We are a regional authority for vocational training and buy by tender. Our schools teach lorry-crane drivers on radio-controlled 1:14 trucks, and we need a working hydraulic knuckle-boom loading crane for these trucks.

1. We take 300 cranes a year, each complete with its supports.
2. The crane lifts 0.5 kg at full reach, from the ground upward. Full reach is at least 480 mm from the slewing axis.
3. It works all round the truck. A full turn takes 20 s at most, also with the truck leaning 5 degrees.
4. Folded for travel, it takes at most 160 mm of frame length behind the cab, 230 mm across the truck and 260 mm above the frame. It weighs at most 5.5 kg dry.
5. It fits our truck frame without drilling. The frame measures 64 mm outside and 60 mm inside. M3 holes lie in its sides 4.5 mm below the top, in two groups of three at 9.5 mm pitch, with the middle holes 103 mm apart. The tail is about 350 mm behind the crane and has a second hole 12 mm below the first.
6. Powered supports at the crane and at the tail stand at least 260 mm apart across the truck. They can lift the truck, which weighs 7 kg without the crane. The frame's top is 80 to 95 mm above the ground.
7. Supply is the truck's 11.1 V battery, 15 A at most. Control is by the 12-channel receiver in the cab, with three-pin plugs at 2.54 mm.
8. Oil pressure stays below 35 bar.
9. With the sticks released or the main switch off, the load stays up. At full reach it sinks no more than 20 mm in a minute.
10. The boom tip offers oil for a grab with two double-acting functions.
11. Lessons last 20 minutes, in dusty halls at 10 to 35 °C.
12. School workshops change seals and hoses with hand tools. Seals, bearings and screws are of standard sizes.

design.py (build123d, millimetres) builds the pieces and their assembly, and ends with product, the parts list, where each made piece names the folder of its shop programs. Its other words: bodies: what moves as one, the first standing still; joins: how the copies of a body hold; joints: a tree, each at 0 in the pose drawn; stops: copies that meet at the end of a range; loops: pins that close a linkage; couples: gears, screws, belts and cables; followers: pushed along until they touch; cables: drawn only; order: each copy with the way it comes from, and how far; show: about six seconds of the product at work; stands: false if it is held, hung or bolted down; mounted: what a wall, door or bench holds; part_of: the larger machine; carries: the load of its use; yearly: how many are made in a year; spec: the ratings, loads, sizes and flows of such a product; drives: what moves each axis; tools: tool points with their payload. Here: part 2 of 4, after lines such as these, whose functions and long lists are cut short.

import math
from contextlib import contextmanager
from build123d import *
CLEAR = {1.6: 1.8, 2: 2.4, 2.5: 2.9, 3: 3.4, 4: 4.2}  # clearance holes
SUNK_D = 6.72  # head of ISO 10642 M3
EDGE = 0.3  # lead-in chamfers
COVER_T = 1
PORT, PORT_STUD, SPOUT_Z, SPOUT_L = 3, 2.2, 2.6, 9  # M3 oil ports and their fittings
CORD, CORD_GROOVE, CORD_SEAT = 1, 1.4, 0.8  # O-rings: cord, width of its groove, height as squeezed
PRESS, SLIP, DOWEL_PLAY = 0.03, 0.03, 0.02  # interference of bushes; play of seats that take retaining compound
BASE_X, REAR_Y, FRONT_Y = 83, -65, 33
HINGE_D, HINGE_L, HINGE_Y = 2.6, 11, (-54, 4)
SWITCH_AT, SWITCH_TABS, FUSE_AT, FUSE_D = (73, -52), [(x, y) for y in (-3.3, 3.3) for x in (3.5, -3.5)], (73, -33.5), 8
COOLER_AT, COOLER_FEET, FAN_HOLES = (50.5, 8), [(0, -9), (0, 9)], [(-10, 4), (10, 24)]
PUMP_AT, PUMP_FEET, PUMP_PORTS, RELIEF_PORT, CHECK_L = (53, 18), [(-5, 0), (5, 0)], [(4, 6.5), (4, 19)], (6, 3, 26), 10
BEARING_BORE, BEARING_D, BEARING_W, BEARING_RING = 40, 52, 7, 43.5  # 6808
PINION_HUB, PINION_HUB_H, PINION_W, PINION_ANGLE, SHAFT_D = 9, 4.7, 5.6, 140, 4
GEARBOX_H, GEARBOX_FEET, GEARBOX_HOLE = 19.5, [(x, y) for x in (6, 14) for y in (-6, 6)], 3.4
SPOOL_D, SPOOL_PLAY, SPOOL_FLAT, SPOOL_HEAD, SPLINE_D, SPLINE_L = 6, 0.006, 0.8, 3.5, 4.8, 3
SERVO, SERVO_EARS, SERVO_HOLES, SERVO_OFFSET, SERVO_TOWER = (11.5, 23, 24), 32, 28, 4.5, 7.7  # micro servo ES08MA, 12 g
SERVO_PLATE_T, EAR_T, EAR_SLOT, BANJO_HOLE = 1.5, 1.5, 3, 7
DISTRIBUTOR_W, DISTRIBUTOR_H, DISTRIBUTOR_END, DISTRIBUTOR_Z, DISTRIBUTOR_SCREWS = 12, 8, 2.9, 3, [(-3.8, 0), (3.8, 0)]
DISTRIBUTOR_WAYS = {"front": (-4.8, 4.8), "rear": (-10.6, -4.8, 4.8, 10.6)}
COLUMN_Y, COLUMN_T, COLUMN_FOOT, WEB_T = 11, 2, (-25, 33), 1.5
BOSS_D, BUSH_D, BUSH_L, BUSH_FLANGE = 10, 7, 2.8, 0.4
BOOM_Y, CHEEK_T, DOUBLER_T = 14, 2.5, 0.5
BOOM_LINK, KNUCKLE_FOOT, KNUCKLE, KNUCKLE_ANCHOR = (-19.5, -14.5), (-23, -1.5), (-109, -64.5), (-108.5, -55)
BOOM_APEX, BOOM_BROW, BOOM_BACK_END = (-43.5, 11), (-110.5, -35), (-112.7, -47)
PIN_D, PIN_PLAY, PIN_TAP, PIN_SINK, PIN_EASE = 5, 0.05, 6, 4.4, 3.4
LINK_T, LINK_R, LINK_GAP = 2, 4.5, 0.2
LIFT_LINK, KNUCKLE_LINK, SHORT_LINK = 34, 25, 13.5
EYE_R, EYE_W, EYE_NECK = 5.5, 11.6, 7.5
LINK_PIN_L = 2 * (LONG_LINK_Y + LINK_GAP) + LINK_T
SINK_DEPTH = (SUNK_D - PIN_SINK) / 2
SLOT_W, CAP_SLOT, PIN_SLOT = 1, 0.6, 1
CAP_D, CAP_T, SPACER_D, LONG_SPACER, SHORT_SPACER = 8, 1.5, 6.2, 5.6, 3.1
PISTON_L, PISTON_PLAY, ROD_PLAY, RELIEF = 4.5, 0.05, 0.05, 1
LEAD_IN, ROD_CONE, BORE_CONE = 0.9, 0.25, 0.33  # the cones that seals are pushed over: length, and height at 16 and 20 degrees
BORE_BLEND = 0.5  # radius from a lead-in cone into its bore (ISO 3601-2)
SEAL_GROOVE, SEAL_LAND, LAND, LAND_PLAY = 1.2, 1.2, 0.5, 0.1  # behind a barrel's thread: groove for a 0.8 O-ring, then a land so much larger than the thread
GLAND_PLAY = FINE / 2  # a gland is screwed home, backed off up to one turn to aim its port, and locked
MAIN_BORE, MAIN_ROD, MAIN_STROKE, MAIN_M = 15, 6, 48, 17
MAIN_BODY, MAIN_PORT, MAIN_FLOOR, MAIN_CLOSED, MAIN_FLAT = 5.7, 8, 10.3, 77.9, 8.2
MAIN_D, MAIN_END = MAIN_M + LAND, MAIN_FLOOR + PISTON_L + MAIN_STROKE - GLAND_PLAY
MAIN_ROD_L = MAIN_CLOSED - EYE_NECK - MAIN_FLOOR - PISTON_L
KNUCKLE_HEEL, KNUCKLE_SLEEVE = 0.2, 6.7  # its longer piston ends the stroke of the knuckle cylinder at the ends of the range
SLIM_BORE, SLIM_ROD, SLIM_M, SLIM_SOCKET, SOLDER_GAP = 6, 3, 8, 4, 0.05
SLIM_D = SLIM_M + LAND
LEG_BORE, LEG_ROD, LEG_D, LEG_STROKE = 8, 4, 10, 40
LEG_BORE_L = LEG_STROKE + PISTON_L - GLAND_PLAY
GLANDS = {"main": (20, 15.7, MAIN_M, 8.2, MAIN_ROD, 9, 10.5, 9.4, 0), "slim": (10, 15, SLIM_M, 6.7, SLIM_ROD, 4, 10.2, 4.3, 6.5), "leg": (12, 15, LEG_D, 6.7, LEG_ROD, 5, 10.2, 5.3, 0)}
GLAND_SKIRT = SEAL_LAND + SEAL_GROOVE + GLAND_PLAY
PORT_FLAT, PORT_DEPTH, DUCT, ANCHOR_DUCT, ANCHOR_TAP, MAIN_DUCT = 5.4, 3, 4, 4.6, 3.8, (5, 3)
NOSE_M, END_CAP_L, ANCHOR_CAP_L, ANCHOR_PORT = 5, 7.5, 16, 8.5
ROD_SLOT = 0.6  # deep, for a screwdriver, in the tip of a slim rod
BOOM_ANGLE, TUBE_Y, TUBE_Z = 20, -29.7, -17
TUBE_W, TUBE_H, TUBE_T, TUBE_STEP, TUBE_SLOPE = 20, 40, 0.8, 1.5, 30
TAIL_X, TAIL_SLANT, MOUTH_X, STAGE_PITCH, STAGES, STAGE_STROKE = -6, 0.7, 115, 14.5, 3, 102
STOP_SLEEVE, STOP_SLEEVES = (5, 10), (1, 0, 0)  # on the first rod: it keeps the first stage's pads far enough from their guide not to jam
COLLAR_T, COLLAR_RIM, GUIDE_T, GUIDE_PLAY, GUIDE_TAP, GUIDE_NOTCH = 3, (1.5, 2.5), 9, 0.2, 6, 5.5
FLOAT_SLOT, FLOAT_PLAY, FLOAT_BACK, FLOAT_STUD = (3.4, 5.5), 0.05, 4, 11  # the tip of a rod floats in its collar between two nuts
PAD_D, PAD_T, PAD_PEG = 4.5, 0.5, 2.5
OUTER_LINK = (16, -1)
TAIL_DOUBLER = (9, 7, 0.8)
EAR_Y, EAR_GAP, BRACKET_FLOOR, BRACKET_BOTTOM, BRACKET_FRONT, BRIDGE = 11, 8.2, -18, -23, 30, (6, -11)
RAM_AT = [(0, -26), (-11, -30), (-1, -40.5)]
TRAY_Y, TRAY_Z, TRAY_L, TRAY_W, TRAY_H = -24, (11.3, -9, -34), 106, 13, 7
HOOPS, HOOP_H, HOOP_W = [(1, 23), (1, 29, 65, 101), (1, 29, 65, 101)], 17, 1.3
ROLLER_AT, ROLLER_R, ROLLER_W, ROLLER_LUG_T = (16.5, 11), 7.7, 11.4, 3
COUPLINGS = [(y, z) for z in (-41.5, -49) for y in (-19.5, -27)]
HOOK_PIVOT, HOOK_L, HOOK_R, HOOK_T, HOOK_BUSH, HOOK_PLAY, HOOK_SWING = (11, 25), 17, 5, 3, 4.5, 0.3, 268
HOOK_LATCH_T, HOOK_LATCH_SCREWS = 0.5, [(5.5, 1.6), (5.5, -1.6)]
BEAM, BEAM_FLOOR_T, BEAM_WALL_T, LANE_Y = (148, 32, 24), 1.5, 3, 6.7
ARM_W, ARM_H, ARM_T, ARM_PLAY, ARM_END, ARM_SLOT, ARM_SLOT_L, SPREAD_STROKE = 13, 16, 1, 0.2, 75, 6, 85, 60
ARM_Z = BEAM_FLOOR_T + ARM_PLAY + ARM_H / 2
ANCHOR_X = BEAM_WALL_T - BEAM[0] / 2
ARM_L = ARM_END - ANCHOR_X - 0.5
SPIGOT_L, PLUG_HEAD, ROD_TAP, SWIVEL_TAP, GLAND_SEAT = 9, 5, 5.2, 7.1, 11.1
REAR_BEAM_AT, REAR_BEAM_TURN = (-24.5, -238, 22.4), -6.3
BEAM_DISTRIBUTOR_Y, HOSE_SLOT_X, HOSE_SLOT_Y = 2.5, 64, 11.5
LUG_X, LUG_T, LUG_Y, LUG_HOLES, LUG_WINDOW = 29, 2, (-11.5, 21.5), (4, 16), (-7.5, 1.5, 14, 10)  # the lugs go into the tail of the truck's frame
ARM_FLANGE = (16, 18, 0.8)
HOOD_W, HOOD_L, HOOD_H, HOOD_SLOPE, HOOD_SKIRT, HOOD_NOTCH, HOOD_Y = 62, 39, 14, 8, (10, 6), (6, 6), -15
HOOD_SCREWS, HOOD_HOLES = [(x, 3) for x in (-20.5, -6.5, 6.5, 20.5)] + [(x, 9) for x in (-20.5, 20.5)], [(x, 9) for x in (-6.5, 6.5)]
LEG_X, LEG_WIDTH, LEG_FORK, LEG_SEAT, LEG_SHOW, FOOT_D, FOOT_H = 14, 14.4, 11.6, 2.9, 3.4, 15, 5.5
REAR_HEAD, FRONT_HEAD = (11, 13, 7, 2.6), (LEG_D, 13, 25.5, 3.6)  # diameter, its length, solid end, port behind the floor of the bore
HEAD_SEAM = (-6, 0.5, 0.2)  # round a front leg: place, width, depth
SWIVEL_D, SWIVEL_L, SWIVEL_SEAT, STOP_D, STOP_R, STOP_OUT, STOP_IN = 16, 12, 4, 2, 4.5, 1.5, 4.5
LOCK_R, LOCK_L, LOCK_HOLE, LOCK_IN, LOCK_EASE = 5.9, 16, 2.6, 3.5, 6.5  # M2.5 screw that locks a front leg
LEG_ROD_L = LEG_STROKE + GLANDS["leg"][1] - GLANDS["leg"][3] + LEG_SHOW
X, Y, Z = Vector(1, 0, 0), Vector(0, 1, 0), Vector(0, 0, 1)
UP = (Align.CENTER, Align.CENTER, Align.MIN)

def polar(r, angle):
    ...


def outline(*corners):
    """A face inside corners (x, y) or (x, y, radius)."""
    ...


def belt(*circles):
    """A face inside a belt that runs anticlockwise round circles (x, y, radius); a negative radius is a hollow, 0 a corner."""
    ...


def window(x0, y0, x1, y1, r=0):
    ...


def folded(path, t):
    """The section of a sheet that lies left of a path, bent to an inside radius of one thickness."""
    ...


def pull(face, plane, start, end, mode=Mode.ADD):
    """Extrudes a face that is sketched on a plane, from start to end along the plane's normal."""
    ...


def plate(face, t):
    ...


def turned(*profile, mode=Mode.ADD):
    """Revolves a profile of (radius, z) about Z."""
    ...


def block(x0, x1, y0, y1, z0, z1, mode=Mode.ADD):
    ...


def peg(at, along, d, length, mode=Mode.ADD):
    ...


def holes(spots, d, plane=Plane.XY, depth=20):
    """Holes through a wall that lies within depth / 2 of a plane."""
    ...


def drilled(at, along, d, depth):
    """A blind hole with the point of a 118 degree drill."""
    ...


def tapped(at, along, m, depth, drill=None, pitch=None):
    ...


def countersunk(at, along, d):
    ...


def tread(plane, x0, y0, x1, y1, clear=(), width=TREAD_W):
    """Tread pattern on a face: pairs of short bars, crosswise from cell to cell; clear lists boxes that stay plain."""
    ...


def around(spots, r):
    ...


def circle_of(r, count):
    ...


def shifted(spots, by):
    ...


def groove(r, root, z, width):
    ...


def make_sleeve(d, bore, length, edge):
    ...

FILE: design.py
# ---------------------------------------------------------------- Inner boom, links and pins


def make_boom_cheek(side=1):
    """Countersunk on its outer face, which is +Z on the near side."""
    pins = [(0, 0), BOOM_LINK, KNUCKLE_FOOT, KNUCKLE]
    with BuildPart() as part:
        plate(belt((0, 0, 6), (BOOM_APEX[0] + 1, BOOM_APEX[1] - 4.3, 4), (BOOM_BROW[0] + 2.7, BOOM_BROW[1] - 1.8, 3), (*KNUCKLE, 6.5), (-84.5, -60.5, -18), (-34, -27.5, -12.5), (*BOOM_LINK, 6)), CHEEK_T)
        holes([*pins, KNUCKLE_ANCHOR], PIN_D)
        for x, y in pins:
            countersunk((x, y, side * CHEEK_T / 2), Z * -side, SUNK_D)
    return part.part


def make_far_boom_cheek():
    return make_boom_cheek(-1)


def make_boom_back():
    with BuildPart() as part:
        pull(folded([(BOOM_APEX[0] - 1.3, BOOM_APEX[1] - 0.9), BOOM_BROW, BOOM_BACK_END], WEB_T), Plane.XY, CHEEK_T - BOOM_Y, BOOM_Y - CHEEK_T)
    return part.part


def make_doubler():
    with BuildPart() as part:
        plate(outline((-67, -7), (-102, -31), (-100, -40, 2), (-90, -40, 3), (-50, -19), (-45, -8, 4), (-50, -3, 4)), DOUBLER_T)
        pull(outline((-68, -11.5, 1), (-94, -29.5, 1), (-93, -35, 2), (-86, -34, 2), (-56, -18, 1), (-55, -8.5, 3)), Plane.XY, -1, 1, Mode.SUBTRACT)
        holes([(-50.3, -7.5)], 4)
    return part.part


def make_link(length=SHORT_LINK, waist=0):
    ends = [(0, 0, LINK_R), (length, 0, LINK_R)]
    hollow = 0.045 * length**2
    with BuildPart() as part:
        plate(belt(ends[0], (length / 2, -waist / 2 - hollow, -hollow), ends[1], (length / 2, waist / 2 + hollow, -hollow)) if waist else belt(*ends), LINK_T)
        holes([(0, 0), (length, 0)], PIN_D)
    return part.part


def make_short_link():
    return make_link()


def make_lift_link():
    return make_link(LIFT_LINK, 5)


def make_knuckle_link():
    return make_link(KNUCKLE_LINK, 6.4)


def make_pin(length, sunk):
    r, h = (PIN_D - PIN_PLAY) / 2, length / 2
    with BuildPart() as part:
        turned((0, -h), (r - 0.15, -h), (r, 0.15 - h), (r, h - 0.15), (r - 0.15, h), (0, h))
        for end in (-1, 1):
            tapped((0, 0, end * h), Z * -end, 3, PIN_TAP)
            countersunk((0, 0, end * h), Z * -end, PIN_SINK if sunk else PIN_EASE)
    return part.part


def make_boom_pin():
    return make_pin(2 * (BOOM_Y - SINK_DEPTH), True)


def make_bracket_pin():
    """Screws into the ear beside the tube, where no driver reaches.."""
    r = (PIN_D - PIN_PLAY) / 2
    with BuildPart() as part:
        turned((0, -EAR_Y), (r - EDGE, -EAR_Y), (r, EDGE - EAR_Y), *threaded_end(r, 4, EAR_Y + EDGE, EAR_Y + EDGE - EAR_GAP - RELIEF), (0, EAR_Y + EDGE))
        block(-r, r, -SLOT_W / 2, SLOT_W / 2, -EAR_Y, PIN_SLOT - EAR_Y, Mode.SUBTRACT)
    return part.part


def make_foot_pin():
    return make_pin(2 * COLUMN_Y, False)


def make_link_pin():
    return make_pin(LINK_PIN_L, False)


def make_pin_cap():
    r = CAP_D / 2
    with BuildPart() as part:
        turned((0, CAP_T), (r - 0.5, CAP_T), (r, CAP_T - 0.5), (r, 0), (1.15, 0), (1.15, -RELIEF), (1.5, -RELIEF), (1.5, -4.2), (1.2, -4.5), (0, -4.5))
        block(-r, r, -SLOT_W / 2, SLOT_W / 2, CAP_T - CAP_SLOT, CAP_T, Mode.SUBTRACT)
    return part.part


def make_long_spacer():
    return make_sleeve(SPACER_D, PIN_D + 0.1, LONG_SPACER, 0.15)


def make_short_spacer():
    return make_sleeve(SPACER_D, PIN_D + 0.1, SHORT_SPACER, 0.15)


# ---------------------------------------------------------------- Cylinders: Z toward the rod, ports on +X


def port_depth(flat, room):
    """Of a thread that runs through to a room of this diameter."""
    return flat - room / 2 + 2


def port(flat, z, room, end=None):
    """A flat for the fitting, and its M3 port."""
    block(flat, flat + 3, -10, 10, z - PORT_FLAT / 2, end or z + PORT_FLAT / 2, Mode.SUBTRACT)
    peg((flat, 0, z), -X, PORT, port_depth(flat, room), Mode.SUBTRACT)


def threaded_end(r, m, end, length):
    """The outside of a fine thread that ends at z = end, with its relief."""
    start = end - length
    return [(r, start - RELIEF), (m / 2 - 0.35, start - RELIEF), (m / 2 - 0.35, start), (m / 2, start), (m / 2, end - EDGE), (m / 2 - EDGE, end)]


def barrel_end(kind, bore, end):
    """From the land behind the seal, over groove and thread, round the mouth and into the bore."""
    _, _, m, socket, *_ = GLANDS[kind]
    r, groove_z = m / 2, end + GLAND_PLAY - socket + SEAL_LAND
    return [(r + LAND / 2, groove_z), (r - 0.35, groove_z), (r - 0.35, groove_z + SEAL_GROOVE), (r, groove_z + SEAL_GROOVE), (r, end - EDGE), (r - EDGE, end), (bore / 2 + BORE_CONE, end), (bore / 2, end - LEAD_IN, BORE_BLEND)]


def barrel_thread(kind):
    return GLANDS[kind][3] - GLAND_SKIRT


def make_main_barrel():
    r, bore = MAIN_D / 2, MAIN_BORE / 2
    with BuildPart() as part:
        turned((0, MAIN_BODY), (r, MAIN_BODY), *barrel_end("main", MAIN_BORE, MAIN_END), (bore, MAIN_FLOOR), (0, MAIN_FLOOR))
        pull(belt((0, 0, EYE_R), (EYE_R, MAIN_BODY, 0), (-EYE_R, MAIN_BODY, 0)), Plane.XZ, -EYE_W / 2, EYE_W / 2)
        holes([(0, 0)], PIN_D, Plane.XZ)
        drilled((0, 0, MAIN_FLOOR), -Z, *MAIN_DUCT)
        for side in (-1, 1):  # for the fitting, and to clear the pin of the short links
            block(side * MAIN_FLAT, side * r, -r, r, MAIN_BODY, MAIN_PORT + PORT_FLAT / 2, Mode.SUBTRACT)
        tapped((MAIN_FLAT, 0, MAIN_PORT), -X, PORT, PORT_DEPTH, MAIN_FLAT - 1)
    return part.part


def make_gland(kind):
    """Its skirt seals round the barrel, however far it is screwed on, and it holds the rod seal. z = 0 is its mouth."""
    d, length, m, floor, rod, chamber, port_z, flat, nose = GLANDS[kind]
    r, guide, skirt = (d - SLIP * (kind == "leg")) / 2, rod / 2, (m + LAND + LAND_PLAY) / 2
    front = [(r, length - 0.5), (r - 0.5, length), *threaded_end(r - 0.5, NOSE_M, length + nose, nose - RELIEF)[1:]] if nose else [(r, length - 0.5), (r - 0.5, length)]
    with BuildPart() as part:
        turned((skirt + 0.2, 0), (r - 0.15, 0), (r, 0.15), *front, (guide, length + nose), *groove(guide, (rod - ROD_PLAY) / 2 + CORD_SEAT, length - 1.6, CORD_GROOVE)[::-1],
               (guide, port_z + 1.8), (chamber / 2, port_z + 1.8), (chamber / 2, floor), (m / 2 + 0.1, floor), (m / 2 + 0.1, floor - RELIEF), (m / 2, floor - RELIEF), (m / 2, GLAND_SKIRT), (skirt, GLAND_SKIRT), (skirt, 0.55))
        port(flat, port_z, chamber, length)
    return part.part


def make_main_gland():
    return make_gland("main")


def make_slim_gland():
    return make_gland("slim")


def make_leg_gland():
    return make_gland("leg")


def make_piston(bore, m, cord=CORD, sleeve=0, heel=0):
    r = (bore - PISTON_PLAY) / 2
    stop = [(5, PISTON_L), (5, PISTON_L + sleeve), (MAIN_ROD / 2 + 0.1, PISTON_L + sleeve), (MAIN_ROD / 2 + 0.1, PISTON_L)] if sleeve else []
    with BuildPart() as part:
        turned((m / 2, -heel), (r - EDGE, -heel), (r, EDGE - heel), *groove(r, bore / 2 - CORD_SEAT * cord, PISTON_L / 2, CORD_GROOVE * cord), (r, PISTON_L - EDGE), (r - EDGE, PISTON_L), *stop, (m / 2, PISTON_L))
    return part.part


def make_lift_piston():
    return make_piston(MAIN_BORE, 4, 1.5)


def make_knuckle_piston():
    return make_piston(MAIN_BORE, 4, 1.5, KNUCKLE_SLEEVE, KNUCKLE_HEEL)


def make_slim_piston():
    return make_piston(SLIM_BORE, 2.5)


def make_leg_piston():
    return make_piston(LEG_BORE, 3)


def make_rod(d, length, first, second):
    """z = 0 is the shoulder for the piston; first and second are the threads at its ends: diameter, length. The gland goes on over a cone."""
    r = (d - ROD_PLAY) / 2
    end = lambda shoulder, m, reach: threaded_end(shoulder, m, reach, reach - RELIEF) + [(0, reach)]
    with BuildPart() as part:
        turned(*[(x, -z) for x, z in end(r, *first)[::-1]], (r, length - LEAD_IN), *[(x, length + z) for x, z in end(r - ROD_CONE, *second)])
        if d == SLIM_ROD:
            block(-r, r, -SLOT_W / 2, SLOT_W / 2, length + second[1] - ROD_SLOT, length + second[1], Mode.SUBTRACT)
    return part.part


def make_stop_sleeve():
    return make_sleeve(STOP_SLEEVE[0], SLIM_ROD, STOP_SLEEVE[1], 0.15)


def slim_tube_length(stroke):
    return stroke + PISTON_L - GLAND_PLAY


# rods: diameter, length between shoulders, thread at the piston, thread at the far end
RODS = {"main": (MAIN_ROD, MAIN_ROD_L, (4, 4.3), (4, 4.3)),
        "telescope": (SLIM_ROD, STAGE_STROKE + GLANDS["slim"][1] - GLANDS["slim"][3] + STAGE_PITCH - FLOAT_BACK, (2.5, 4.3), (2.5, FLOAT_STUD)),
        "spread": (SLIM_ROD, ARM_END - SPIGOT_L - ANCHOR_X - ANCHOR_CAP_L + SLIM_SOCKET - PISTON_L, (2.5, 4.3), (2.5, 4.3)),
        "leg": (LEG_ROD, LEG_ROD_L, (3, 4.3), (3, 4.3))}


def make_main_rod():
    return make_rod(*RODS["main"])


def make_telescope_rod():
    return make_rod(*RODS["telescope"])


def make_spread_rod():
    return make_rod(*RODS["spread"])


def make_leg_rod():
    return make_rod(*RODS["leg"])


def make_rod_eye():
    with BuildPart() as part:
        pull(belt((0, 0, EYE_R), (-4.2, -EYE_NECK, 0), (4.2, -EYE_NECK, 0)), Plane.XZ, -EYE_W / 2, EYE_W / 2)
        holes([(0, 0)], PIN_D, Plane.XZ)
        peg((0, 0, -EYE_NECK), Z, 4, EYE_NECK - 1, Mode.SUBTRACT)
    return part.part


def make_slim_tube(stroke):
    """Both mouths of the reamed bore have a lead-in; the one in the cap keeps the solder's fillet clear of the piston."""
    length, r, bore = slim_tube_length(stroke), SLIM_D / 2, SLIM_BORE / 2
    with BuildPart() as part:
        turned((bore, LEAD_IN, BORE_BLEND), (bore + BORE_CONE, 0), (r - EDGE, 0), (r, EDGE), *barrel_end("slim", SLIM_BORE, length))
    return part.part


def make_telescope_tube():
    return make_slim_tube(STAGE_STROKE)


def make_spread_tube():
    return make_slim_tube(SPREAD_STROKE)


def make_end_cap():
    """Soldered on the tube of a telescope cylinder; its port lies on the axis."""
    r, socket, back = GLANDS["slim"][0] / 2, (SLIM_D + SOLDER_GAP) / 2, SLIM_SOCKET - END_CAP_L
    with BuildPart() as part:
        turned((PORT / 2, back), (r - 0.5, back), (r, back + 0.5), (r, SLIM_SOCKET - EDGE), (r - EDGE, SLIM_SOCKET), (socket, SLIM_SOCKET), (socket, 0), (PORT / 2, 0))
    return part.part


def make_anchor_cap():
    """Soldered on the tube of a spread cylinder and screwed to the end of the beam.."""
    r, socket, back = GLANDS["slim"][0] / 2, (SLIM_D + SOLDER_GAP) / 2, SLIM_SOCKET - ANCHOR_CAP_L
    with BuildPart() as part:
        turned((0, back), (r - EDGE, back), (r, back + EDGE), (r, SLIM_SOCKET - EDGE), (r - EDGE, SLIM_SOCKET), (socket, SLIM_SOCKET), (socket, 0), (0, 0))
        drilled((0, 0, 0), -Z, DUCT, ANCHOR_DUCT)
        tapped((0, 0, back), Z, 2.5, ANCHOR_TAP)
        port(GLANDS["slim"][7], back + ANCHOR_PORT, DUCT)
    return part.part


def leg_land():
    """Where the land under the gland's skirt begins."""
    return LEG_BORE_L + GLAND_PLAY - GLANDS["leg"][3]


def make_leg_barrel(head):
    """z = 0 is the floor of the bore."""
    d, length, solid, behind = head
    r, bore, (seam, width, depth) = LEG_D / 2, LEG_BORE / 2, HEAD_SEAM
    step = [(d / 2, length - solid), (r, length - solid)] if d > LEG_D else groove(r, r - depth, seam, width)
    with BuildPart() as part:
        turned((0, -solid), (d / 2 - 0.5, -solid), (d / 2, 0.5 - solid), *step, (r, leg_land()), (r + LAND / 2, leg_land()), *barrel_end("leg", LEG_BORE, LEG_BORE_L), (bore, 0), (0, 0))
        drilled((0, 0, 0), -Z, DUCT, behind + PORT / 2 + 0.1)
        port(d / 2 - 0.7, -behind, DUCT)
    return part.part


def make_rear_leg_barrel():
    return make_leg_barrel(REAR_HEAD)


def make_front_leg_barrel():
    return make_leg_barrel(FRONT_HEAD)


def make_foot():
    r = FOOT_D / 2
    with BuildPart() as part:
        turned((1.5, 0), (4.2, 0), (5.2, 2.4), (r - 0.6, FOOT_H - 1.5), (r, FOOT_H - 1.2), (r, FOOT_H), (1.5, FOOT_H))
    return part.part


# ---------------------------------------------------------------- Outer boom and extensions


def hexagon(stage, grow=0):
    """The outside of a stage's tube in Y and Z, grown by so much all round."""
    inset, slope = stage * TUBE_STEP - grow, math.radians(TUBE_SLOPE)
    w, h, r = TUBE_W / 2 - inset, TUBE_H / 2 - inset / math.cos(slope), 2 * TUBE_T + grow
    shoulder = h - w * math.tan(slope)
    return outline((w, -shoulder, r), (w, shoulder, r), (0, h, r), (-w, shoulder, r), (-w, -shoulder, r), (0, -h, r))


def mouth(stage):
    return MOUTH_X + stage * STAGE_PITCH


def pad_places(stage):
    """On the four slopes at the tail of an extension, Z outward."""
    slope, places = math.radians(TUBE_SLOPE), []
    y = (TUBE_W / 2 - stage * TUBE_STEP) / 2
    z = TUBE_H / 2 - stage * TUBE_STEP / math.cos(slope) - y * math.tan(slope)
    for side in (-1, 1):
        for up in (-1, 1):
            places.append(Plane((TAIL_X + TAIL_SLANT * up * z + 3.6, side * y, up * z), X, (0, side * math.sin(slope), up * math.cos(slope))).location)
    return places


def make_tube(stage):
    """Folded from sheet, with a welded seam along its inner side."""
    reach = TUBE_H / 2 + 1
    with BuildPart() as part:
        pull(hexagon(stage), Plane.YZ, TAIL_X - reach, mouth(stage))
        pull(hexagon(stage, -TUBE_T), Plane.YZ, TAIL_X - reach, mouth(stage), Mode.SUBTRACT)
        pull(outline((TAIL_X - TAIL_SLANT * reach, -reach), (TAIL_X + TAIL_SLANT * reach, reach), (-50, reach), (-50, -reach)), Plane.XZ, -reach, reach, Mode.SUBTRACT)
        if stage:
            with Locations(*pad_places(stage)):
                Cylinder(PAD_PEG / 2, 2.2 * TUBE_T, mode=Mode.SUBTRACT)
    return part.part


def make_outer_tube():
    return make_tube(0)


def make_first_tube():
    return make_tube(1)


def make_second_tube():
    return make_tube(2)


def make_third_tube():
    return make_tube(3)


def make_slide_pad():
    r, peg_r = PAD_D / 2, PAD_PEG / 2 + 0.045
    with BuildPart() as part:
        turned((0, PAD_T), (r, PAD_T), (r, 0), (peg_r, 0), (peg_r, 0.2 - TUBE_T), (peg_r - 0.2, -TUBE_T), (0, -TUBE_T))
    return part.part


def make_tail_doubler():
    length, w, t = TAIL_DOUBLER
    with BuildPart() as part:
        pull(window(-length / 2, -w / 2, length / 2, w / 2, 0.5), Plane.XY, 0, t)
    return part.part


def collar_size(stage):
    return TUBE_W / 2 + COLLAR_RIM[0] - stage * TUBE_STEP, TUBE_H / 2 + COLLAR_RIM[1] - stage * TUBE_STEP


def guide_screws(stage):
    w, h = collar_size(stage)
    return [(w - 2.8, h - 2.9), (w - 2.8, 2.9 - h)]


def make_collar(stage):
    """Sits on the mouth of a tube; it carries the next cylinder and a hose tray, and takes the rod of the last one."""
    w, h = collar_size(stage)
    wall = TRAY_Y + TRAY_W / 2
    low, high = (TRAY_Z[stage % STAGES] + z for z in (0, TRAY_H))
    rest = [[(-w, h, 2), (-w, high), (wall, high), (wall, low), (-w, low - 3), (-w, -h, 2), (-5, -h), (-5, -33, 4), (5, -33, 4), (5, -h)],
            [(-w, h, 2), (-w, high + 2), (wall, high), (wall, low), (-w, low - 4), (-w, -22), (-16, -26, 3), (-16, -34.8, 4), (-7, -34.8, 3), (4.5, -32, 4), (5, -h)],
            [(-w, h, 2), (-w, -18), (wall, high), (wall, low), (-7, -45.5, 4), (4, -45.5, 4), (5, -h)],
            [(-w, h, 2), (-w, -37, 1), (-31, -37, 2), (-31, -53, 2), (-14, -53, 3), (3.5, -43, 3), (5, -h)]][stage]
    with BuildPart() as part:
        plate(outline((w, -h, 2), (w, h, 2), *rest), COLLAR_T)
        pull(hexagon(stage, 0.06), Plane.XY, -2, 2, Mode.SUBTRACT)
        if stage:
            with BuildSketch(), Locations(RAM_AT[stage - 1]):
                SlotOverall(FLOAT_SLOT[1], FLOAT_SLOT[0], rotation=90)
            extrude(amount=COLLAR_T, both=True, mode=Mode.SUBTRACT)
        if stage < STAGES:
            holes([RAM_AT[stage]], NOSE_M + 0.1)
            holes(guide_screws(stage), CLEAR[2])
        else:
            holes(COUPLINGS, 4)
    return part.part


def make_outer_collar():
    return make_collar(0)


def make_first_collar():
    return make_collar(1)


def make_second_collar():
    return make_collar(2)


def make_tip_plate():
    return make_collar(STAGES)


def make_guide(stage):
    """Acetal frame on a collar, in which the next tube slides."""
    w, h = collar_size(stage)
    with BuildPart() as part:
        plate(window(-w, -h, w, h, 2), GUIDE_T)
        pull(hexagon(stage + 1, GUIDE_PLAY), Plane.XY, -GUIDE_T, GUIDE_T, Mode.SUBTRACT)
        holes([RAM_AT[stage]], 2 * GUIDE_NOTCH)
        for x, y in guide_screws(stage):
            tapped((x, y, -GUIDE_T / 2), Z, 2, GUIDE_TAP)
    return part.part


def make_outer_guide():
    return make_guide(0)


def make_first_guide():
    return make_guide(1)


def make_second_guide():
    return make_guide(2)


def make_knuckle_bracket():
    """Two ears for the knuckle and the short links, and a bridge to the tube beside them; the origin is the knuckle."""
    front, bottom = BRACKET_FRONT, BRACKET_BOTTOM
    with BuildPart() as part:
        pull(belt((0, 0, 6), (-5, -13, -5.5), (3, bottom + 1.5, 1.5), (front, bottom, 0), (front, BRIDGE[1], 0), (*OUTER_LINK, LINK_R)), Plane.XZ, -EAR_Y, EAR_Y)
        block(-10, front, -EAR_GAP, EAR_GAP, BRACKET_FLOOR, 10, Mode.SUBTRACT)
        block(BRIDGE[0], front, TUBE_Y + TUBE_W / 2, -EAR_Y, bottom, BRIDGE[1])
        holes([(0, 0)], BUSH_D, Plane.XZ, 2 * EAR_Y)
        for side, d in ((-1, 4), (1, PIN_D)):
            peg((OUTER_LINK[0], 0, OUTER_LINK[1]), Y * side, d, EAR_Y, Mode.SUBTRACT)
    return part.part


def make_hose_tray():
    """The origin is under its tip. It is open below as stowed and above at work; the hoses peel out of it as the next stage leaves."""
    w = TRAY_W / 2
    with BuildPart() as part:
        pull(folded([(w, 0), (w, TRAY_H), (-w, TRAY_H), (-w, 0)], COVER_T), Plane.YZ, -TRAY_L, 0)
    return part.part


def make_roller_lug():
    with BuildPart() as part:
        pull(belt((0, 0, 0), (*ROLLER_AT, 4.5), (0, TRAY_H, 0)), Plane.XY, 0, ROLLER_LUG_T)
        holes([ROLLER_AT], 3)
    return part.part


def make_hoop():
    """Grips the outer wall of a tray and reaches over its hoses."""
    w, bar = TRAY_W / 2, HOOP_W
    with BuildPart() as part:
        plate(outline((-w - bar, 0), (-w, 0), (-w, HOOP_H - bar, 1), (w - bar, HOOP_H - bar, 1), (w - bar, HOOP_H - 5), (w, HOOP_H - 5), (w, HOOP_H, 1 + bar), (-w - bar, HOOP_H, 1 + bar)), COVER_T)
    return part.part


def make_hose_roller():
    """It is screwed tight and doesn't turn: the hoses lie still round it."""
    with BuildPart() as part:
        turned((1.6, 0), (ROLLER_R - EDGE, 0), (ROLLER_R, EDGE), (ROLLER_R, ROLLER_W - 0.6), (ROLLER_R + 0.6, ROLLER_W - 0.6), (ROLLER_R + 0.6, ROLLER_W), (4, ROLLER_W), (3.5, ROLLER_W + 0.6), (1.6, ROLLER_W + 0.6))
    return part.part


def make_hook_lug():
    x, z = HOOK_PIVOT
    with BuildPart() as part:
        plate(belt((0, 8, 0), (4, 8, 0), (x, z, 3.6), (0, collar_size(STAGES)[1], 0)), HOOK_T)
        holes([HOOK_PIVOT], CLEAR[3])
    return part.part


def make_hook():
    with BuildPart() as part:
        plate(belt((0, 0, 3.4), (HOOK_L, 0, HOOK_R)), HOOK_T)
        pull(belt((HOOK_L - 0.5, 0, 2.2), (HOOK_L - 8, -6, 1.8)), Plane.XY, -2, 2, Mode.SUBTRACT)
        holes([(0, 0)], HOOK_BUSH + 0.1)
        holes(HOOK_LATCH_SCREWS, 1.6)
    return part.part


def make_hook_latch():
    """A springy leaf on the side of the hook; its tip rests beyond the mouth and is lifted to let a sling in."""
    with BuildPart() as part:
        pull(belt(*[(x, y, 1.7) for x, y in HOOK_LATCH_SCREWS], (HOOK_L - 1, -3.9, 1.2)), Plane.XY, 0, HOOK_LATCH_T)
        holes(HOOK_LATCH_SCREWS, CLEAR[1.6])
    return part.part


def make_hook_bush():
    """The screw clamps this, and leaves the hook free to hang plumb.."""
    return make_sleeve(HOOK_BUSH, 3.1, HOOK_T + HOOK_PLAY, 0.15)

# ---------------------------------------------------------------- Stabilizers


def make_beam_shell(patterned=True):
    length, w, h = BEAM[0] / 2, BEAM[1] / 2, BEAM[2]
    slots = [(end * HOSE_SLOT_X - 6, -HOSE_SLOT_Y, end * HOSE_SLOT_X + 6, HOSE_SLOT_Y) for end in (-1, 1)]
    with BuildPart() as part:
        pull(folded([(w, 0), (w, h), (-w, h), (-w, 0)], COVER_T), Plane.YZ, -length, length)
        for slot in slots:
            pull(window(*slot, 3), Plane.XY, h - 2, h + 1, Mode.SUBTRACT)
        holes(shifted(DISTRIBUTOR_SCREWS, (0, BEAM_DISTRIBUTOR_Y)), CLEAR[2], Plane.XY.offset(h), 4)
        if patterned:
            for side in (-1, 1):
                tread(Plane((0, side * w, 0), X * -side, Y * side), -length, 0, length, h - 2)
            tread(Plane.XY.offset(h), -length, 2 - w, length, w - 2, [*slots, (-LUG_X - 1, -w, LUG_X + 1, w)])
    return part.part


def make_front_beam_shell():
    return make_beam_shell(False)


def make_beam_floor():
    with BuildPart() as part:
        Box(BEAM[0], BEAM[1] - 2 * COVER_T, BEAM_FLOOR_T, align=UP)
    return part.part


def make_frame_lug():
    """Stands on the rear beam, which so hangs under the truck's frame; the hoses leave the hood through its window."""
    (rear, front), (low, high), r = LUG_Y, LUG_HOLES, 3.3
    with BuildPart() as part:
        plate(belt((rear, 0, 0), (front - r, 0, 0), (front, low, r), (front, high, r), (front - 6, high - 0.2, 0), (rear, HOOD_H - 1.2, 0)), LUG_T)
        pull(window(*LUG_WINDOW, 2), Plane.XY, -LUG_T, LUG_T, Mode.SUBTRACT)
        holes([(front, z) for z in LUG_HOLES], CLEAR[3])
    return part.part


def make_beam_wall(lanes=(1,)):
    """Guides the arms in these lanes; the notch above each passes fittings and hoses."""
    w, top = BEAM[1] / 2 - COVER_T, BEAM[2] - COVER_T
    with BuildPart() as part:
        plate(outline((-w, BEAM_FLOOR_T), (w, BEAM_FLOOR_T), (w, top, 1.2), (-w, top, 1.2)), BEAM_WALL_T)
        for y in (lane * LANE_Y for lane in lanes):
            block(y - ARM_W / 2 - ARM_PLAY, y + ARM_W / 2 + ARM_PLAY, 0, ARM_Z + ARM_H / 2 + ARM_PLAY, -2, 2, Mode.SUBTRACT)
            pull(window(y - ARM_SLOT / 2, 10, y + ARM_SLOT / 2, top - 2, 1), Plane.XY, -2, 2, Mode.SUBTRACT)
        if len(lanes) == 1:
            holes([(-LANE_Y, ARM_Z)], CLEAR[2.5])
            tread(Plane((0, 0, -BEAM_WALL_T / 2), -X, -Z), 1, BEAM_FLOOR_T + 2, w - 1, top, around([(LANE_Y, ARM_Z)], 1.5))  # it faces outward on the rear beam
    return part.part


def make_middle_wall():
    return make_beam_wall((-1, 1))


def hood_top():
    return Plane((0, 0, HOOD_H), X, (0, *polar(1, 90 + HOOD_SLOPE)))


def make_hood():
    """The origin is under its rear wall. Its front edge is notched for the flanges of the truck's frame."""
    w, top, (deep, shallow) = HOOD_W / 2, hood_top(), HOOD_SKIRT
    corner, (y, z) = 2 * COVER_T + 0.3, polar(HOOD_L, HOOD_SLOPE)
    with BuildPart() as part:
        pull(folded([(y, HOOD_H + z), (0, HOOD_H), (0, 0.1)], COVER_T), Plane.YZ, corner - w, w - corner)
        pull(folded([(w, -deep), (w, 0), (-w, 0), (-w, -deep)], COVER_T), Plane(top.origin, X, -top.y_dir), -HOOD_L, -corner)
        pull(outline((corner, -deep), (HOOD_L, -deep), (HOOD_L, -shallow)), Plane(top.origin, top.y_dir, X), -w, w, Mode.SUBTRACT)
        for x in (-w, w - HOOD_NOTCH[0]):
            pull(window(HOOD_L - HOOD_NOTCH[1], -deep, HOOD_L + 1, 1), Plane(top.origin, top.y_dir, X), x, x + HOOD_NOTCH[0], Mode.SUBTRACT)
        holes(HOOD_SCREWS + HOOD_HOLES, CLEAR[1.6], Plane.XZ, 4)
        tread(top, 3 - w, 2.5, w - 3, HOOD_L - HOOD_NOTCH[1] + 1)
        tread(Plane.XZ, 3 - w, 0, w - 3, HOOD_H - 2, around(HOOD_SCREWS + HOOD_HOLES, 1))
        for side in (-1, 1):
            tread(Plane(top.origin + X * side * w + top.y_dir * (corner + 12), top.y_dir * side, X * side), -12.1, -7.7, 12.1, -1.6)
    return part.part


def make_hood_bar():
    with BuildPart() as part:
        plate(window(-25, 0, 25, 12), 2)
        holes(HOOD_SCREWS, 1.6)
        holes(HOOD_HOLES, CLEAR[1.6])
    return part.part


def arm_slot():
    return window(-ARM_L - 5, -ARM_SLOT / 2, ARM_SLOT_L - ARM_L, ARM_SLOT / 2, 2.5)


def make_arm():
    """The origin is its outer end; the slot passes the fittings of the cylinder inside."""
    with BuildPart() as part:
        pull(window(-ARM_W / 2, -ARM_H / 2, ARM_W / 2, ARM_H / 2), Plane.YZ, -ARM_L, 0)
        pull(window(ARM_T - ARM_W / 2, ARM_T - ARM_H / 2, ARM_W / 2 - ARM_T, ARM_H / 2 - ARM_T), Plane.YZ, -ARM_L, 0, Mode.SUBTRACT)
        pull(arm_slot(), Plane.XY, 0, ARM_H, Mode.SUBTRACT)
    return part.part


def make_arm_flange():
    w, h, t = ARM_FLANGE
    with BuildPart() as part:
        pull(window(-w / 2, -h / 2, w / 2, h / 2, 1), Plane.XY, -t, 0)
        block(-ARM_W / 2 - 0.1, ARM_W / 2 + 0.1, -ARM_H / 2 - 0.1, ARM_H / 2 + 0.1, -t, 0, Mode.SUBTRACT)
    return part.part


def spigot():
    w, h = ARM_W / 2 - ARM_T - 0.05, ARM_H / 2 - ARM_T - 0.05
    block(-SPIGOT_L, 0, -w, w, -h, h)


def make_arm_plug():
    with BuildPart() as part:
        spigot()
        block(0, PLUG_HEAD, -ARM_W / 2, ARM_W / 2, -ARM_H / 2, ARM_H / 2)
        peg((PLUG_HEAD, 0, 0), -X, 2.5, PLUG_HEAD + SPIGOT_L, Mode.SUBTRACT)
        tapped((PLUG_HEAD, 0, 0), -X, 4, SWIVEL_TAP)
        for side in (-1, 1):
            drilled((PLUG_HEAD, side * STOP_R, 0), -X, STOP_D + DOWEL_PLAY, STOP_IN)  # stop pin, left or right
            peg((PLUG_HEAD, 0, side * LOCK_R), -X, LOCK_HOLE, LOCK_IN, Mode.SUBTRACT)  # lock, leg up or down
    return part.part


def make_swivel_hub():
    r, h = SWIVEL_D / 2, SWIVEL_L / 2
    with BuildPart() as part:
        turned((CLEAR[4] / 2, -h), (r - 0.5, -h), (r, 0.5 - h), (r, h - 0.5), (r - 0.5, h), (CLEAR[4] / 2, h))
        peg((SWIVEL_SEAT, 0, 0), X, LEG_D + SOLDER_GAP, r, Mode.SUBTRACT)
        holes([(-LOCK_R, 0)], 2.5)
        peg((-LOCK_R, 0, h), -Z, LOCK_HOLE, LOCK_EASE, Mode.SUBTRACT)
        with BuildSketch(Plane.XY.offset(-h)):
            SlotArc(Edge.make_circle(STOP_R, start_angle=90, end_angle=270), STOP_D + 0.1)  # half a turn for the stop pin
        extrude(amount=STOP_OUT + 0.3, mode=Mode.SUBTRACT)
    return part.part


REAR_GLAND_Z = FOOT_H + LEG_SHOW + GLANDS["leg"][1] - REAR_BEAM_AT[2] - ARM_Z  # its mouth, from the axis of the arm


def leg_bracket_side(back=0):
    out, h, low = LEG_X + LEG_WIDTH / 2, ARM_H / 2 + 1, REAR_GLAND_Z - GLAND_SEAT
    return outline((back, -h), (PLUG_HEAD, -h, 2.7), (PLUG_HEAD + 1.5, low + 5.4), (LEG_X - 3.5, low + 5.4, 2.7), (LEG_X - 3.5, low), (out, low),
                   (out, REAR_GLAND_Z + LEG_SEAT), (LEG_X + 1.5, 5.5), (PLUG_HEAD, 5.5, 2.7), (PLUG_HEAD, h), (back, h))


def leg_fork():
    r = LEG_FORK / 2
    return window(LEG_X - r, -r, LEG_X + 3 * r, r, r - 0.5)


def make_leg_bracket():
    """The gland of a rear leg goes in from below and pushes on a shoulder; the barrel stands between two cheeks."""
    with BuildPart() as part:
        spigot()
        pull(leg_bracket_side(), Plane.XZ, -LEG_WIDTH / 2, LEG_WIDTH / 2)
        pull(leg_fork(), Plane.XY, REAR_GLAND_Z + LEG_SEAT, ARM_H, Mode.SUBTRACT)
        holes([(LEG_X, 0)], REAR_HEAD[0] + 0.1, depth=60)
        peg((LEG_X, 0, REAR_GLAND_Z), -Z, GLANDS["leg"][0], 12, Mode.SUBTRACT)
        peg((-SPIGOT_L, 0, 0), X, 2.5, SPIGOT_L + LEG_X, Mode.SUBTRACT)  # a screwdriver reaches the rod through it
    return part.part


# ---------------------------------------------------------------- Bought parts


def make_screw(m, length, head=None):
    """ISO 4762, or ISO 7380 with its head's diameter and height given."""
    d, h = head or ({1.6: 3, 2: 3.8, 2.5: 4.5, 3: 5.5, 4: 7}[m], m)
    crown = [(d / 2, 0.15 * h), (0.4 * d, 0.62 * h), (0.25 * d, h)] if head else [(d / 2, 0.9 * h), (d / 2 - 0.08 * m, h)]
    with BuildPart() as part:
        turned((0, -length), (0.38 * m, -length), (m / 2, 0.12 * m - length), (m / 2, 0), (d / 2, 0), *crown, (0, h))
        key_socket(h, 0.6 * m if head else 0.8 * m, 0.55 * h)
    return part.part


def key_socket(top, across, depth):
    pull(outline(*circle_of(across / math.sqrt(3), 6)), Plane.XY, top - depth, top, Mode.SUBTRACT)


def make_sunk_screw():
    with BuildPart() as part:
        turned((0, -6), (1.2, -6), (1.5, -5.7), (1.5, 1.5 - SUNK_D / 2), (SUNK_D / 2, 0), (0, 0))
        key_socket(0, 2, 1.3)
    return part.part


def make_bolt(length):
    with BuildPart() as part:
        pull(outline(*circle_of(3.2 / math.sqrt(3), 6)), Plane.XY, 0, 1.1)
        turned((0, -length), (0.6, -length), (0.8, 0.2 - length), (0.8, 0), (0, 0))
    return part.part


def make_set_screw(m, length):
    with BuildPart() as part:
        turned((0, -length), (0.38 * m, -length), (m / 2, 0.12 * m - length), (m / 2, 0), (0, 0))
        key_socket(0, m / 2, 1.2)
    return part.part


def make_nut(m, across, h):
    with BuildPart() as part:
        pull(outline(*circle_of(across / math.sqrt(3), 6)), Plane.XY, 0, h)
        holes([(0, 0)], m)
    return part.part


def make_ring(bore, d, h):
    with BuildPart() as part:
        turned((bore / 2, 0), (d / 2, 0), (d / 2, h), (bore / 2, h))
    return part.part


def make_o_ring(bore, cord):
    with BuildPart() as part:
        Torus((bore + cord) / 2, cord / 2)
    return part.part


def make_dowel(d, length):
    with BuildPart() as part:
        Cylinder(d / 2, length, align=UP)
    return part.part


def make_bearing_outer():
    r, seal, ring = BEARING_D / 2, BEARING_RING / 2 + 0.1, BEARING_D / 2 - 1.7
    with BuildPart() as part:
        turned((seal, EDGE), (ring, EDGE), (ring, 0), (r - EDGE, 0), (r, EDGE), (r, BEARING_W - EDGE), (r - EDGE, BEARING_W), (ring, BEARING_W), (ring, BEARING_W - EDGE), (seal, BEARING_W - EDGE))
    return part.part


def make_bearing_inner():
    r = BEARING_BORE / 2
    with BuildPart() as part:
        turned((r + EDGE, 0), (BEARING_RING / 2, 0), (BEARING_RING / 2, BEARING_W), (r + EDGE, BEARING_W), (r, BEARING_W - EDGE), (r, EDGE))
    return part.part


def make_banjo(spouts=(0,), size=1):
    """Hollow bolt and ring with its spouts and hose sleeves; size 5 / 3 is M5."""
    with BuildPart() as part:
        peg((0, 0, -PORT_STUD * size), Z, PORT * size, PORT_STUD * size)
        peg((0, 0, 0), Z, 5 * size, 4.4 * size)
        pull(outline(*circle_of(2.3 * size, 6)), Plane.XY, 4.4 * size, 5 * size)
        for angle in spouts:
            peg((0, 0, SPOUT_Z * size), (*polar(1, angle), 0), 3.4 * size, SPOUT_L * size)
        peg((0, 0, -PORT_STUD * size), Z, 1.5 * size, (PORT_STUD + SPOUT_Z + 1) * size, Mode.SUBTRACT)
        for angle in spouts:
            peg((0, 0, SPOUT_Z * size), (*polar(1, angle), 0), 1.2 * size, SPOUT_L * size, Mode.SUBTRACT)
    return part.part


def make_nipple():
    with BuildPart() as part:
        turned((0.6, -PORT_STUD), (PORT / 2, -PORT_STUD), (PORT / 2, 0), (1.7, 0), (1.7, SPOUT_L), (0.6, SPOUT_L))
        pull(outline(*circle_of(2.4, 6)), Plane.XY, 0, 2)
        peg((0, 0, 0), Z, 1.2, 2, Mode.SUBTRACT)
    return part.part


def make_coupling():
    with BuildPart() as part:
        turned((0, 6), (2.2, 6), (3, 5), (3, 1.5), (2.6, 1.5), (2.6, 0), (2, 0), (2, -COLLAR_T), (1.6, -COLLAR_T), (1.6, -COLLAR_T - SPOUT_L), (0, -COLLAR_T - SPOUT_L))
    return part.part


def make_servo():
    """The origin is on the axis of its output, in the top of the case."""
    w, length, h = SERVO
    with BuildPart() as part:
        block(-w / 2, w / 2, SERVO_OFFSET - length / 2, SERVO_OFFSET + length / 2, 4, h)
        block(-w / 2, w / 2, SERVO_OFFSET - SERVO_EARS / 2, SERVO_OFFSET + SERVO_EARS / 2, SERVO_TOWER, SERVO_TOWER + EAR_T)
        peg((0, 0, 0), Z, w - 0.4, 4)
        peg((0, 6, 0), Z, 5, 4)
        peg((0, 0, 0), Z, SPLINE_D + 0.1, 4, Mode.SUBTRACT)
        holes([(0, SERVO_OFFSET + side * SERVO_HOLES / 2) for side in (-1, 1)], CLEAR[1.6])
    return part.part


def make_servo_output():
    with BuildPart() as part:
        peg((0, 0, -2.8), Z, SPLINE_D - 0.04, 6.8)
    return part.part


def make_gearmotor():
    with BuildPart() as part:
        pull(window(-6.3, -9.5, 18, 9.5, 2), Plane.XY, 0, GEARBOX_H)
        peg((17, 0, GEARBOX_H / 2), X, 18, 25)
        peg((0, 0, GEARBOX_H), -Z, SHAFT_D + 0.04, 12, Mode.SUBTRACT)
        for x, y in GEARBOX_FEET:
            peg((x, y, 0), Z, 2, 5, Mode.SUBTRACT)
    return part.part


def make_gearmotor_shaft():
    with BuildPart() as part:
        peg((0, 0, -12), Z, SHAFT_D - 0.02, 21)
        block(1.5, 3, -3, 3, 1, 12, Mode.SUBTRACT)
    return part.part


def make_pump():
    """Gear head on a brushless motor; suction and pressure ports face +X, and the relief valve spills through a port of its own on top."""
    with BuildPart() as part:
        pull(window(-12, 0, 12, 26, 2), Plane.YZ, -9, 9)
        peg((-9, 0, 13), -X, 24, 24)
        peg((0, -5, 26), Z, 7, 4)
        peg(RELIEF_PORT, -Z, PORT, 3.5, Mode.SUBTRACT)
        for y, z in PUMP_PORTS:
            peg((9, y, z), -X, 5, 5, Mode.SUBTRACT)
        for x, y in PUMP_FEET:
            peg((x, y, 0), Z, 2, 5, Mode.SUBTRACT)
    return part.part


def make_check_valve():
    """It lets oil out of the pump, and none back."""
    with BuildPart() as part:
        pull(outline(*circle_of(7 / math.sqrt(3), 6)), Plane.XY, 0, CHECK_L)
        peg((0, 0, 0), -Z, 5, 4)
        peg((0, 0, CHECK_L), -Z, PORT, 3.5, Mode.SUBTRACT)
        holes([(0, 0)], 2)
    return part.part


def make_pump_driver():
    with BuildPart() as part:
        pull(window(-17, -3.5, 17, 3.5, 1.5), Plane.XY, 0, 18)
    return part.part


def make_cooler():
    with BuildPart() as part:
        block(-3.5, 3.5, -13.5, 13.5, 0, 28)
        with Locations((0, 0, 14)), GridLocations(0, 2, 1, 8):
            Box(8, 1.2, 16, mode=Mode.SUBTRACT)
        for z in (7, 21):
            peg((0, -13.5, z), Y, PORT, 3.5, Mode.SUBTRACT)
        for x, y in COOLER_FEET:
            peg((x, y, 0), Z, 2, 3.8, Mode.SUBTRACT)
        for y, z in FAN_HOLES:
            peg((-3.5, y, z + 0.5), X, 2, 2.4, Mode.SUBTRACT)
    return part.part


def make_fan():
    with BuildPart() as part:
        pull(window(-12.5, -12.5, 12.5, 12.5, 2), Plane.XY, 0, 6)
        holes([(0, 0)], 23)
        holes([(x, y) for x in (-10, 10) for y in (-10, 10)], CLEAR[2])
        Cylinder(6, 6, align=UP)
        with Locations((0, 0, 3)), PolarLocations(8.7, 7):
            Box(6.4, 5, 0.6, rotation=(35, 0, 0))
    return part.part


def make_filter():
    """Its dip tube ends under the oil."""
    with BuildPart() as part:
        turned((0, -26), (1.9, -26), (1.9, -3), (2.5, -3), (2.5, 0), (6, 0), (6, 10), (6.5, 10), (6.5, 15), (6, 15.5), (0, 15.5))
        block(-7, -5.3, -4, 4, 3, 10, Mode.SUBTRACT)
        peg((-5.3, 0, 6.5), X, PORT, 3.5, Mode.SUBTRACT)
    return part.part


def make_sight_glass():
    with BuildPart() as part:
        peg((0, 0, -3), Z, 5, 3)
        pull(outline(*circle_of(4.6, 6)), Plane.XY, 0, 2)
        peg((0, 0, 2), -Z, 5, 0.6, Mode.SUBTRACT)
    return part.part


def make_hinge_pin():
    with BuildPart() as part:
        peg((0, 0, 0), -Z, HINGE_D, HINGE_L / 2)
        peg((0, 0, 0), Z, 1.4, 4)
    return part.part


def make_hinge_socket():
    with BuildPart() as part:
        peg((0, 0, 0.05), Z, HINGE_D, HINGE_L / 2)
        peg((0, 0, 0), Z, 1.45, 4.2, Mode.SUBTRACT)
    return part.part


def make_switch():
    with BuildPart() as part:
        block(-9.5, 9.5, -6.35, 6.35, -11, 0)
        block(-10.5, 10.5, -7.5, 7.5, 0, 2)
        pull(outline((-9.5, -6), (9.5, -6), (10, -1.1), (-10, -1.1)), Plane.XZ, -3, 3)  # its spring catches
        pull(outline((-8.3, 2), (8.3, 2), (8.3, 5), (0, 3.1), (-8.3, 3)), Plane.XZ, -5, 5)
        for x, y in SWITCH_TABS:
            block(x - 0.4, x + 0.4, y - 1.8, y + 1.8, -17.1, -11)
    return part.part


def make_fuse_holder():
    with BuildPart() as part:
        turned((0, -24), (1, -24), (1, -20), (FUSE_D / 2, -20), (FUSE_D / 2, -4), (FUSE_D / 2 + 0.5, -1.1), (FUSE_D / 2, -1.1), (FUSE_D / 2, 0), (5.5, 0), (5.5, 2), (4.5, 2), (4.5, 5), (0, 5))
    return part.part


def make_lead_fuse():
    with BuildPart() as part:
        pull(window(-7, -11, 7, 11, 2), Plane.XY, 0, 8)
    return part.part


def make_cable_tie(*round_these):
    """Drawn tight round circles (x, y, radius)."""
    x, y, r = round_these[-1]
    with BuildPart() as part:
        plate(belt(*[(x, y, r + 0.7) for x, y, r in round_these]), 1.8)
        block(x + r, x + r + 2.2, y - 1.3, y + 1.3, -1.3, 1.3)
        pull(belt(*round_these), Plane.XY, -2, 2, Mode.SUBTRACT)
    return part.part


def make_plug(w, length, h):
    with BuildPart() as part:
        Box(w, length, h, align=UP)
        block(w / 2 - 0.8, w, -length, length, h - 0.8, h + 1, Mode.SUBTRACT)  # its key
    return part.part


# ---------------------------------------------------------------- Assembly: places, bodies, joins and order

TRAVEL = 260
places, bodies, joins, joints, loops, stops, couples, followers, drives, ends = {}, {"base": []}, [], [], [], [], [], [], [], {}
benches = [[]]
HERE = Location()
LOCKER = "glue"  # medium thread locker or retaining compound, which seals too and lets go to a tool
SILVER = "solder"  # hard silver solder, by torch


def frame(origin, z, x=None):
    return Plane(origin, x_dir=x, z_dir=z).location


def spot(place, *at):
    return (place * Pos(*at)).position


def heading(place, direction=Z):
    return spot(place, *direction) - place.position


def listed(vector):
    return [round(v, 4) for v in vector]


def last(piece):
    return f"{piece}-{len(places[piece])}"


def add(piece, place, body="base"):
    places.setdefault(piece, []).append(place)
    bodies.setdefault(body, []).append(last(piece))
    return last(piece)


def step(names, way, first=None):
    """They come from way."""
    route = {"path": [listed(first), listed(way * TRAVEL)]} if first else {"from": listed(way), "travel": TRAVEL}
    benches[-1].append({"put": names, **route})


def put(piece, at, body="base", way=None, first=None, join=None):
    """Places one copy or a list of them in one step. They come from their own +Z unless way is given; join is (copy, kind)."""
    several = at if isinstance(at, list) else [at]
    names = [add(piece, place, body) for place in several]
    step(names, way or heading(several[0]), first)
    joins.extend([name, *join] for name in names if join)
    return names if isinstance(at, list) else names[0]


@contextmanager
def aside(name, way, first=None):
    """What is put inside is built as a group, which then comes from way."""
    benches.append([])
    yield
    steps = benches.pop()
    benches[-1].append({"group": name, "steps": steps})
    step(["@" + name], way, first)


def screws(piece, plane, spots, body="base", join=None):
    """Screws whose heads bear on a plane, at places in it."""
    return put(piece, [plane * Pos(x, y) for x, y in spots], body, join=join)


def fitting(keys, seats, body="base", piece="Banjo", way=None):
    """Puts fittings that face one way, and notes where and in which direction their hoses begin."""
    put(piece, seats, body, way, way and heading(seats[0]) * 4)
    size = 5 / 3 if piece == "Large banjo" else 1
    for key, seat in zip(keys, seats):
        for k, angle in enumerate(SPOUTS.get(piece, (0,))):
            out = seat if piece == "Nipple" else seat * Pos(0, 0, SPOUT_Z * size) * Rot(0, 0, angle) * Rot(0, 90, 0)
            ends[key + " on" * k] = (body, spot(out, 0, 0, SPOUT_L * size), heading(out))


SPOUTS = {"Twin banjo": (-25, 25), "Tee banjo": (0, 180)}


def joint(name, kind, on, moves, at, axis, travel=None, **more):
    joints.append({"name": name, "type": kind, "on": on, "moves": moves, "at": listed(at), "axis": listed(axis), **({"range": list(travel)} if travel else {}), **more})


def drive(name, by, rated, peak, speed, **more):
    drives.append({"joint": name, "by": list(by), "rated": rated, "peak": peak, "speed": speed, **more})


def upright(point, y, angle=0):
    """A plate in the plane of the booms, its +Z toward the viewer."""
    return Pos(point[0], y, point[1]) * Rot(90, 0, 0) * Rot(0, 0, angle)


def facing(point, y):
    """On a pin, facing away from the middle."""
    return frame((point[0], y, point[1]), Y * math.copysign(1, y), X)


def bearing_to(a, b):
    return math.degrees(math.atan2(b[1] - a[1], b[0] - a[0]))


def meeting(a, from_a, b, from_b):
    """Where two links from a and b meet, left of the way from a to b."""
    span = math.dist(a, b)
    return shifted([polar(from_a, bearing_to(a, b) + math.degrees(math.acos((from_a**2 + span**2 - from_b**2) / (2 * from_a * span))))], a)[0]


REAR_FACE = frame((0, REAR_Y - COVER_T, 0), -Y, X)
SIDE_FACE = frame((BASE_X, 0, 0), X, Y)


def from_below(piece, z, spots, body="base", **more):
    return put(piece, [frame((x, y, z), -Z, X) for x, y in spots], body, **more)


# ---- Cylinders


def close_cylinder(place, kind, gland, barrel, end, body):
    """Slides the sealed gland over the rod and screws it to the barrel, which ends at z = end."""
    _, length, m, socket, rod, *_ = GLANDS[kind]
    at, out = place * Pos(0, 0, end + GLAND_PLAY - socket), heading(place)
    put(f"O-ring {m - 1}x0.8", at * Pos(0, 0, SEAL_LAND + SEAL_GROOVE / 2), body)
    with aside(f"gland {len(places.get('Banjo', []))} {body}", out):
        name = put(gland, at, body, join=(barrel, LOCKER))
        put(f"O-ring {rod}x1", at * Pos(0, 0, length - 1.6), body, -out)
    return name, at


def gland_seat(at, kind, spout):
    return at * frame((GLANDS[kind][7], 0, GLANDS[kind][6]), X, spout)


def piston_rod(place, rod, piston, seal, body, sleeves=0):
    with aside(f"rod of {body}", heading(place)):
        name = put(rod, place * Pos(0, 0, PISTON_L), body)
        put(piston, place, body, -heading(place), join=(name, LOCKER))
        put(seal, place * Pos(0, 0, PISTON_L / 2), body, -heading(place))
        for k in range(sleeves):
            put("Stop sleeve", place * Pos(0, 0, PISTON_L + (k + 0.5) * STOP_SLEEVE[1]), body, join=(name, LOCKER))
    return name


def boom_cylinder(name, on, foot, head, piston, stroke, way):
    """Its ports face the back of the member that carries it."""
    barrel, rod, out = f"{name} barrel", f"{name} rod", math.dist(foot, head) - MAIN_CLOSED
    axis = Vector(head[0] - foot[0], 0, head[1] - foot[1]).normalized()
    place = frame((foot[0], 0, foot[1]), axis, Y.cross(axis))
    with aside(f"{name} cylinder", way):
        tube = put("Main barrel", place, barrel)
        ram = piston_rod(place * Pos(0, 0, MAIN_FLOOR + out), "Main rod", piston, "O-ring 12x1.5", rod)
        _, at = close_cylinder(place, "main", "Main gland", tube, MAIN_END, barrel)
        put("Rod eye", place * Pos(0, 0, MAIN_CLOSED + out), rod, join=(ram, LOCKER))
        fitting([f"{name} out", f"{name} in"], [place * frame((MAIN_FLAT, 0, MAIN_PORT), X, -Z), gland_seat(at, "main", -Z)], barrel)
    joint(barrel, "hinge", on, barrel, place.position, Y, (-15, 15))
    joint(rod, "slide", barrel, rod, place.position, axis, [end - out for end in stroke])
    return tube, ram


def slim_cylinder(name, place, stroke, tube, cap, gland, rod, fixed, moving, sleeves=0):
    """Returns the tube, the rod, the gland and its place."""
    with aside(f"{name} barrel", heading(place)):
        barrel = put(tube, place, fixed)
        put(cap, place, fixed, -heading(place), join=(barrel, SILVER))
    ram = piston_rod(place, rod, "Slim piston", "O-ring 4.2x1", moving, sleeves)
    return barrel, ram, *close_cylinder(place, "slim", gland, barrel, slim_tube_length(stroke), fixed)


# ---- Stabilizers


def beam_housing(place, hand, shell):
    """Floor, three walls and shell, welded; hand is the side of the lane of the arm that leaves toward +X."""
    up = heading(place)
    floor = put("Beam floor", place)
    walls = [put("End wall", place * frame((end * (BEAM[0] - BEAM_WALL_T) / 2, 0, 0), X * end * hand, Y * end * hand), way=up, join=(floor, "weld")) for end in (-1, 1)]
    put("Middle wall", place * frame((0, 0, 0), X, Y), way=up, join=(floor, "weld"))
    with aside(f"{shell} with nuts", up):
        cover = put(shell, place, join=(floor, "weld"))
        put("Nut M2", [place * frame((x, y + BEAM_DISTRIBUTOR_Y, BEAM[2] - COVER_T), -Z, Y) for x, y in DISTRIBUTOR_SCREWS], join=(cover, SILVER))
    joins.extend([cover, wall, "weld"] for wall in walls)
    return floor, cover


def distributor(beam, piece, place):
    ways = DISTRIBUTOR_WAYS[beam]
    with aside(f"{beam} distributor", Z):
        put(piece, place)
        for side in (-1, 1):
            fitting([f"{beam} {side} {k}" for k in range(len(ways))], [place * frame((side * DISTRIBUTOR_W / 2, y, DISTRIBUTOR_Z), X * side, Z) for y in ways], piece="Nipple")
        fitting([f"{beam} feed {k}" for k in range(len(ways))], [place * Pos(0, y, DISTRIBUTOR_H) for y in ways])
    screws("Screw M2x12", place * Pos(0, 0, DISTRIBUTOR_H), DISTRIBUTOR_SCREWS)


def leg_ports(name, place, at, head, body, spout):
    fitting([f"{name} down", f"{name} up"], [place * frame((head[0] / 2 - 0.7, 0, -head[3]), X, Z if head is REAR_HEAD else -Z + Y * heading(place, Y).Y), gland_seat(at, "leg", spout)], body, way=Y if head is REAR_HEAD else None)


def leg_drive(name, body, place, barrel, ram):
    joint(name, "slide", body, name, place.position, heading(place), (0, LEG_STROKE), lifted=True)  # on the truck the feet stand clear of the ground
    drive(name, (barrel, ram), 125, 150, 15)  # 8 mm bore at 2.5 and 3 MPa
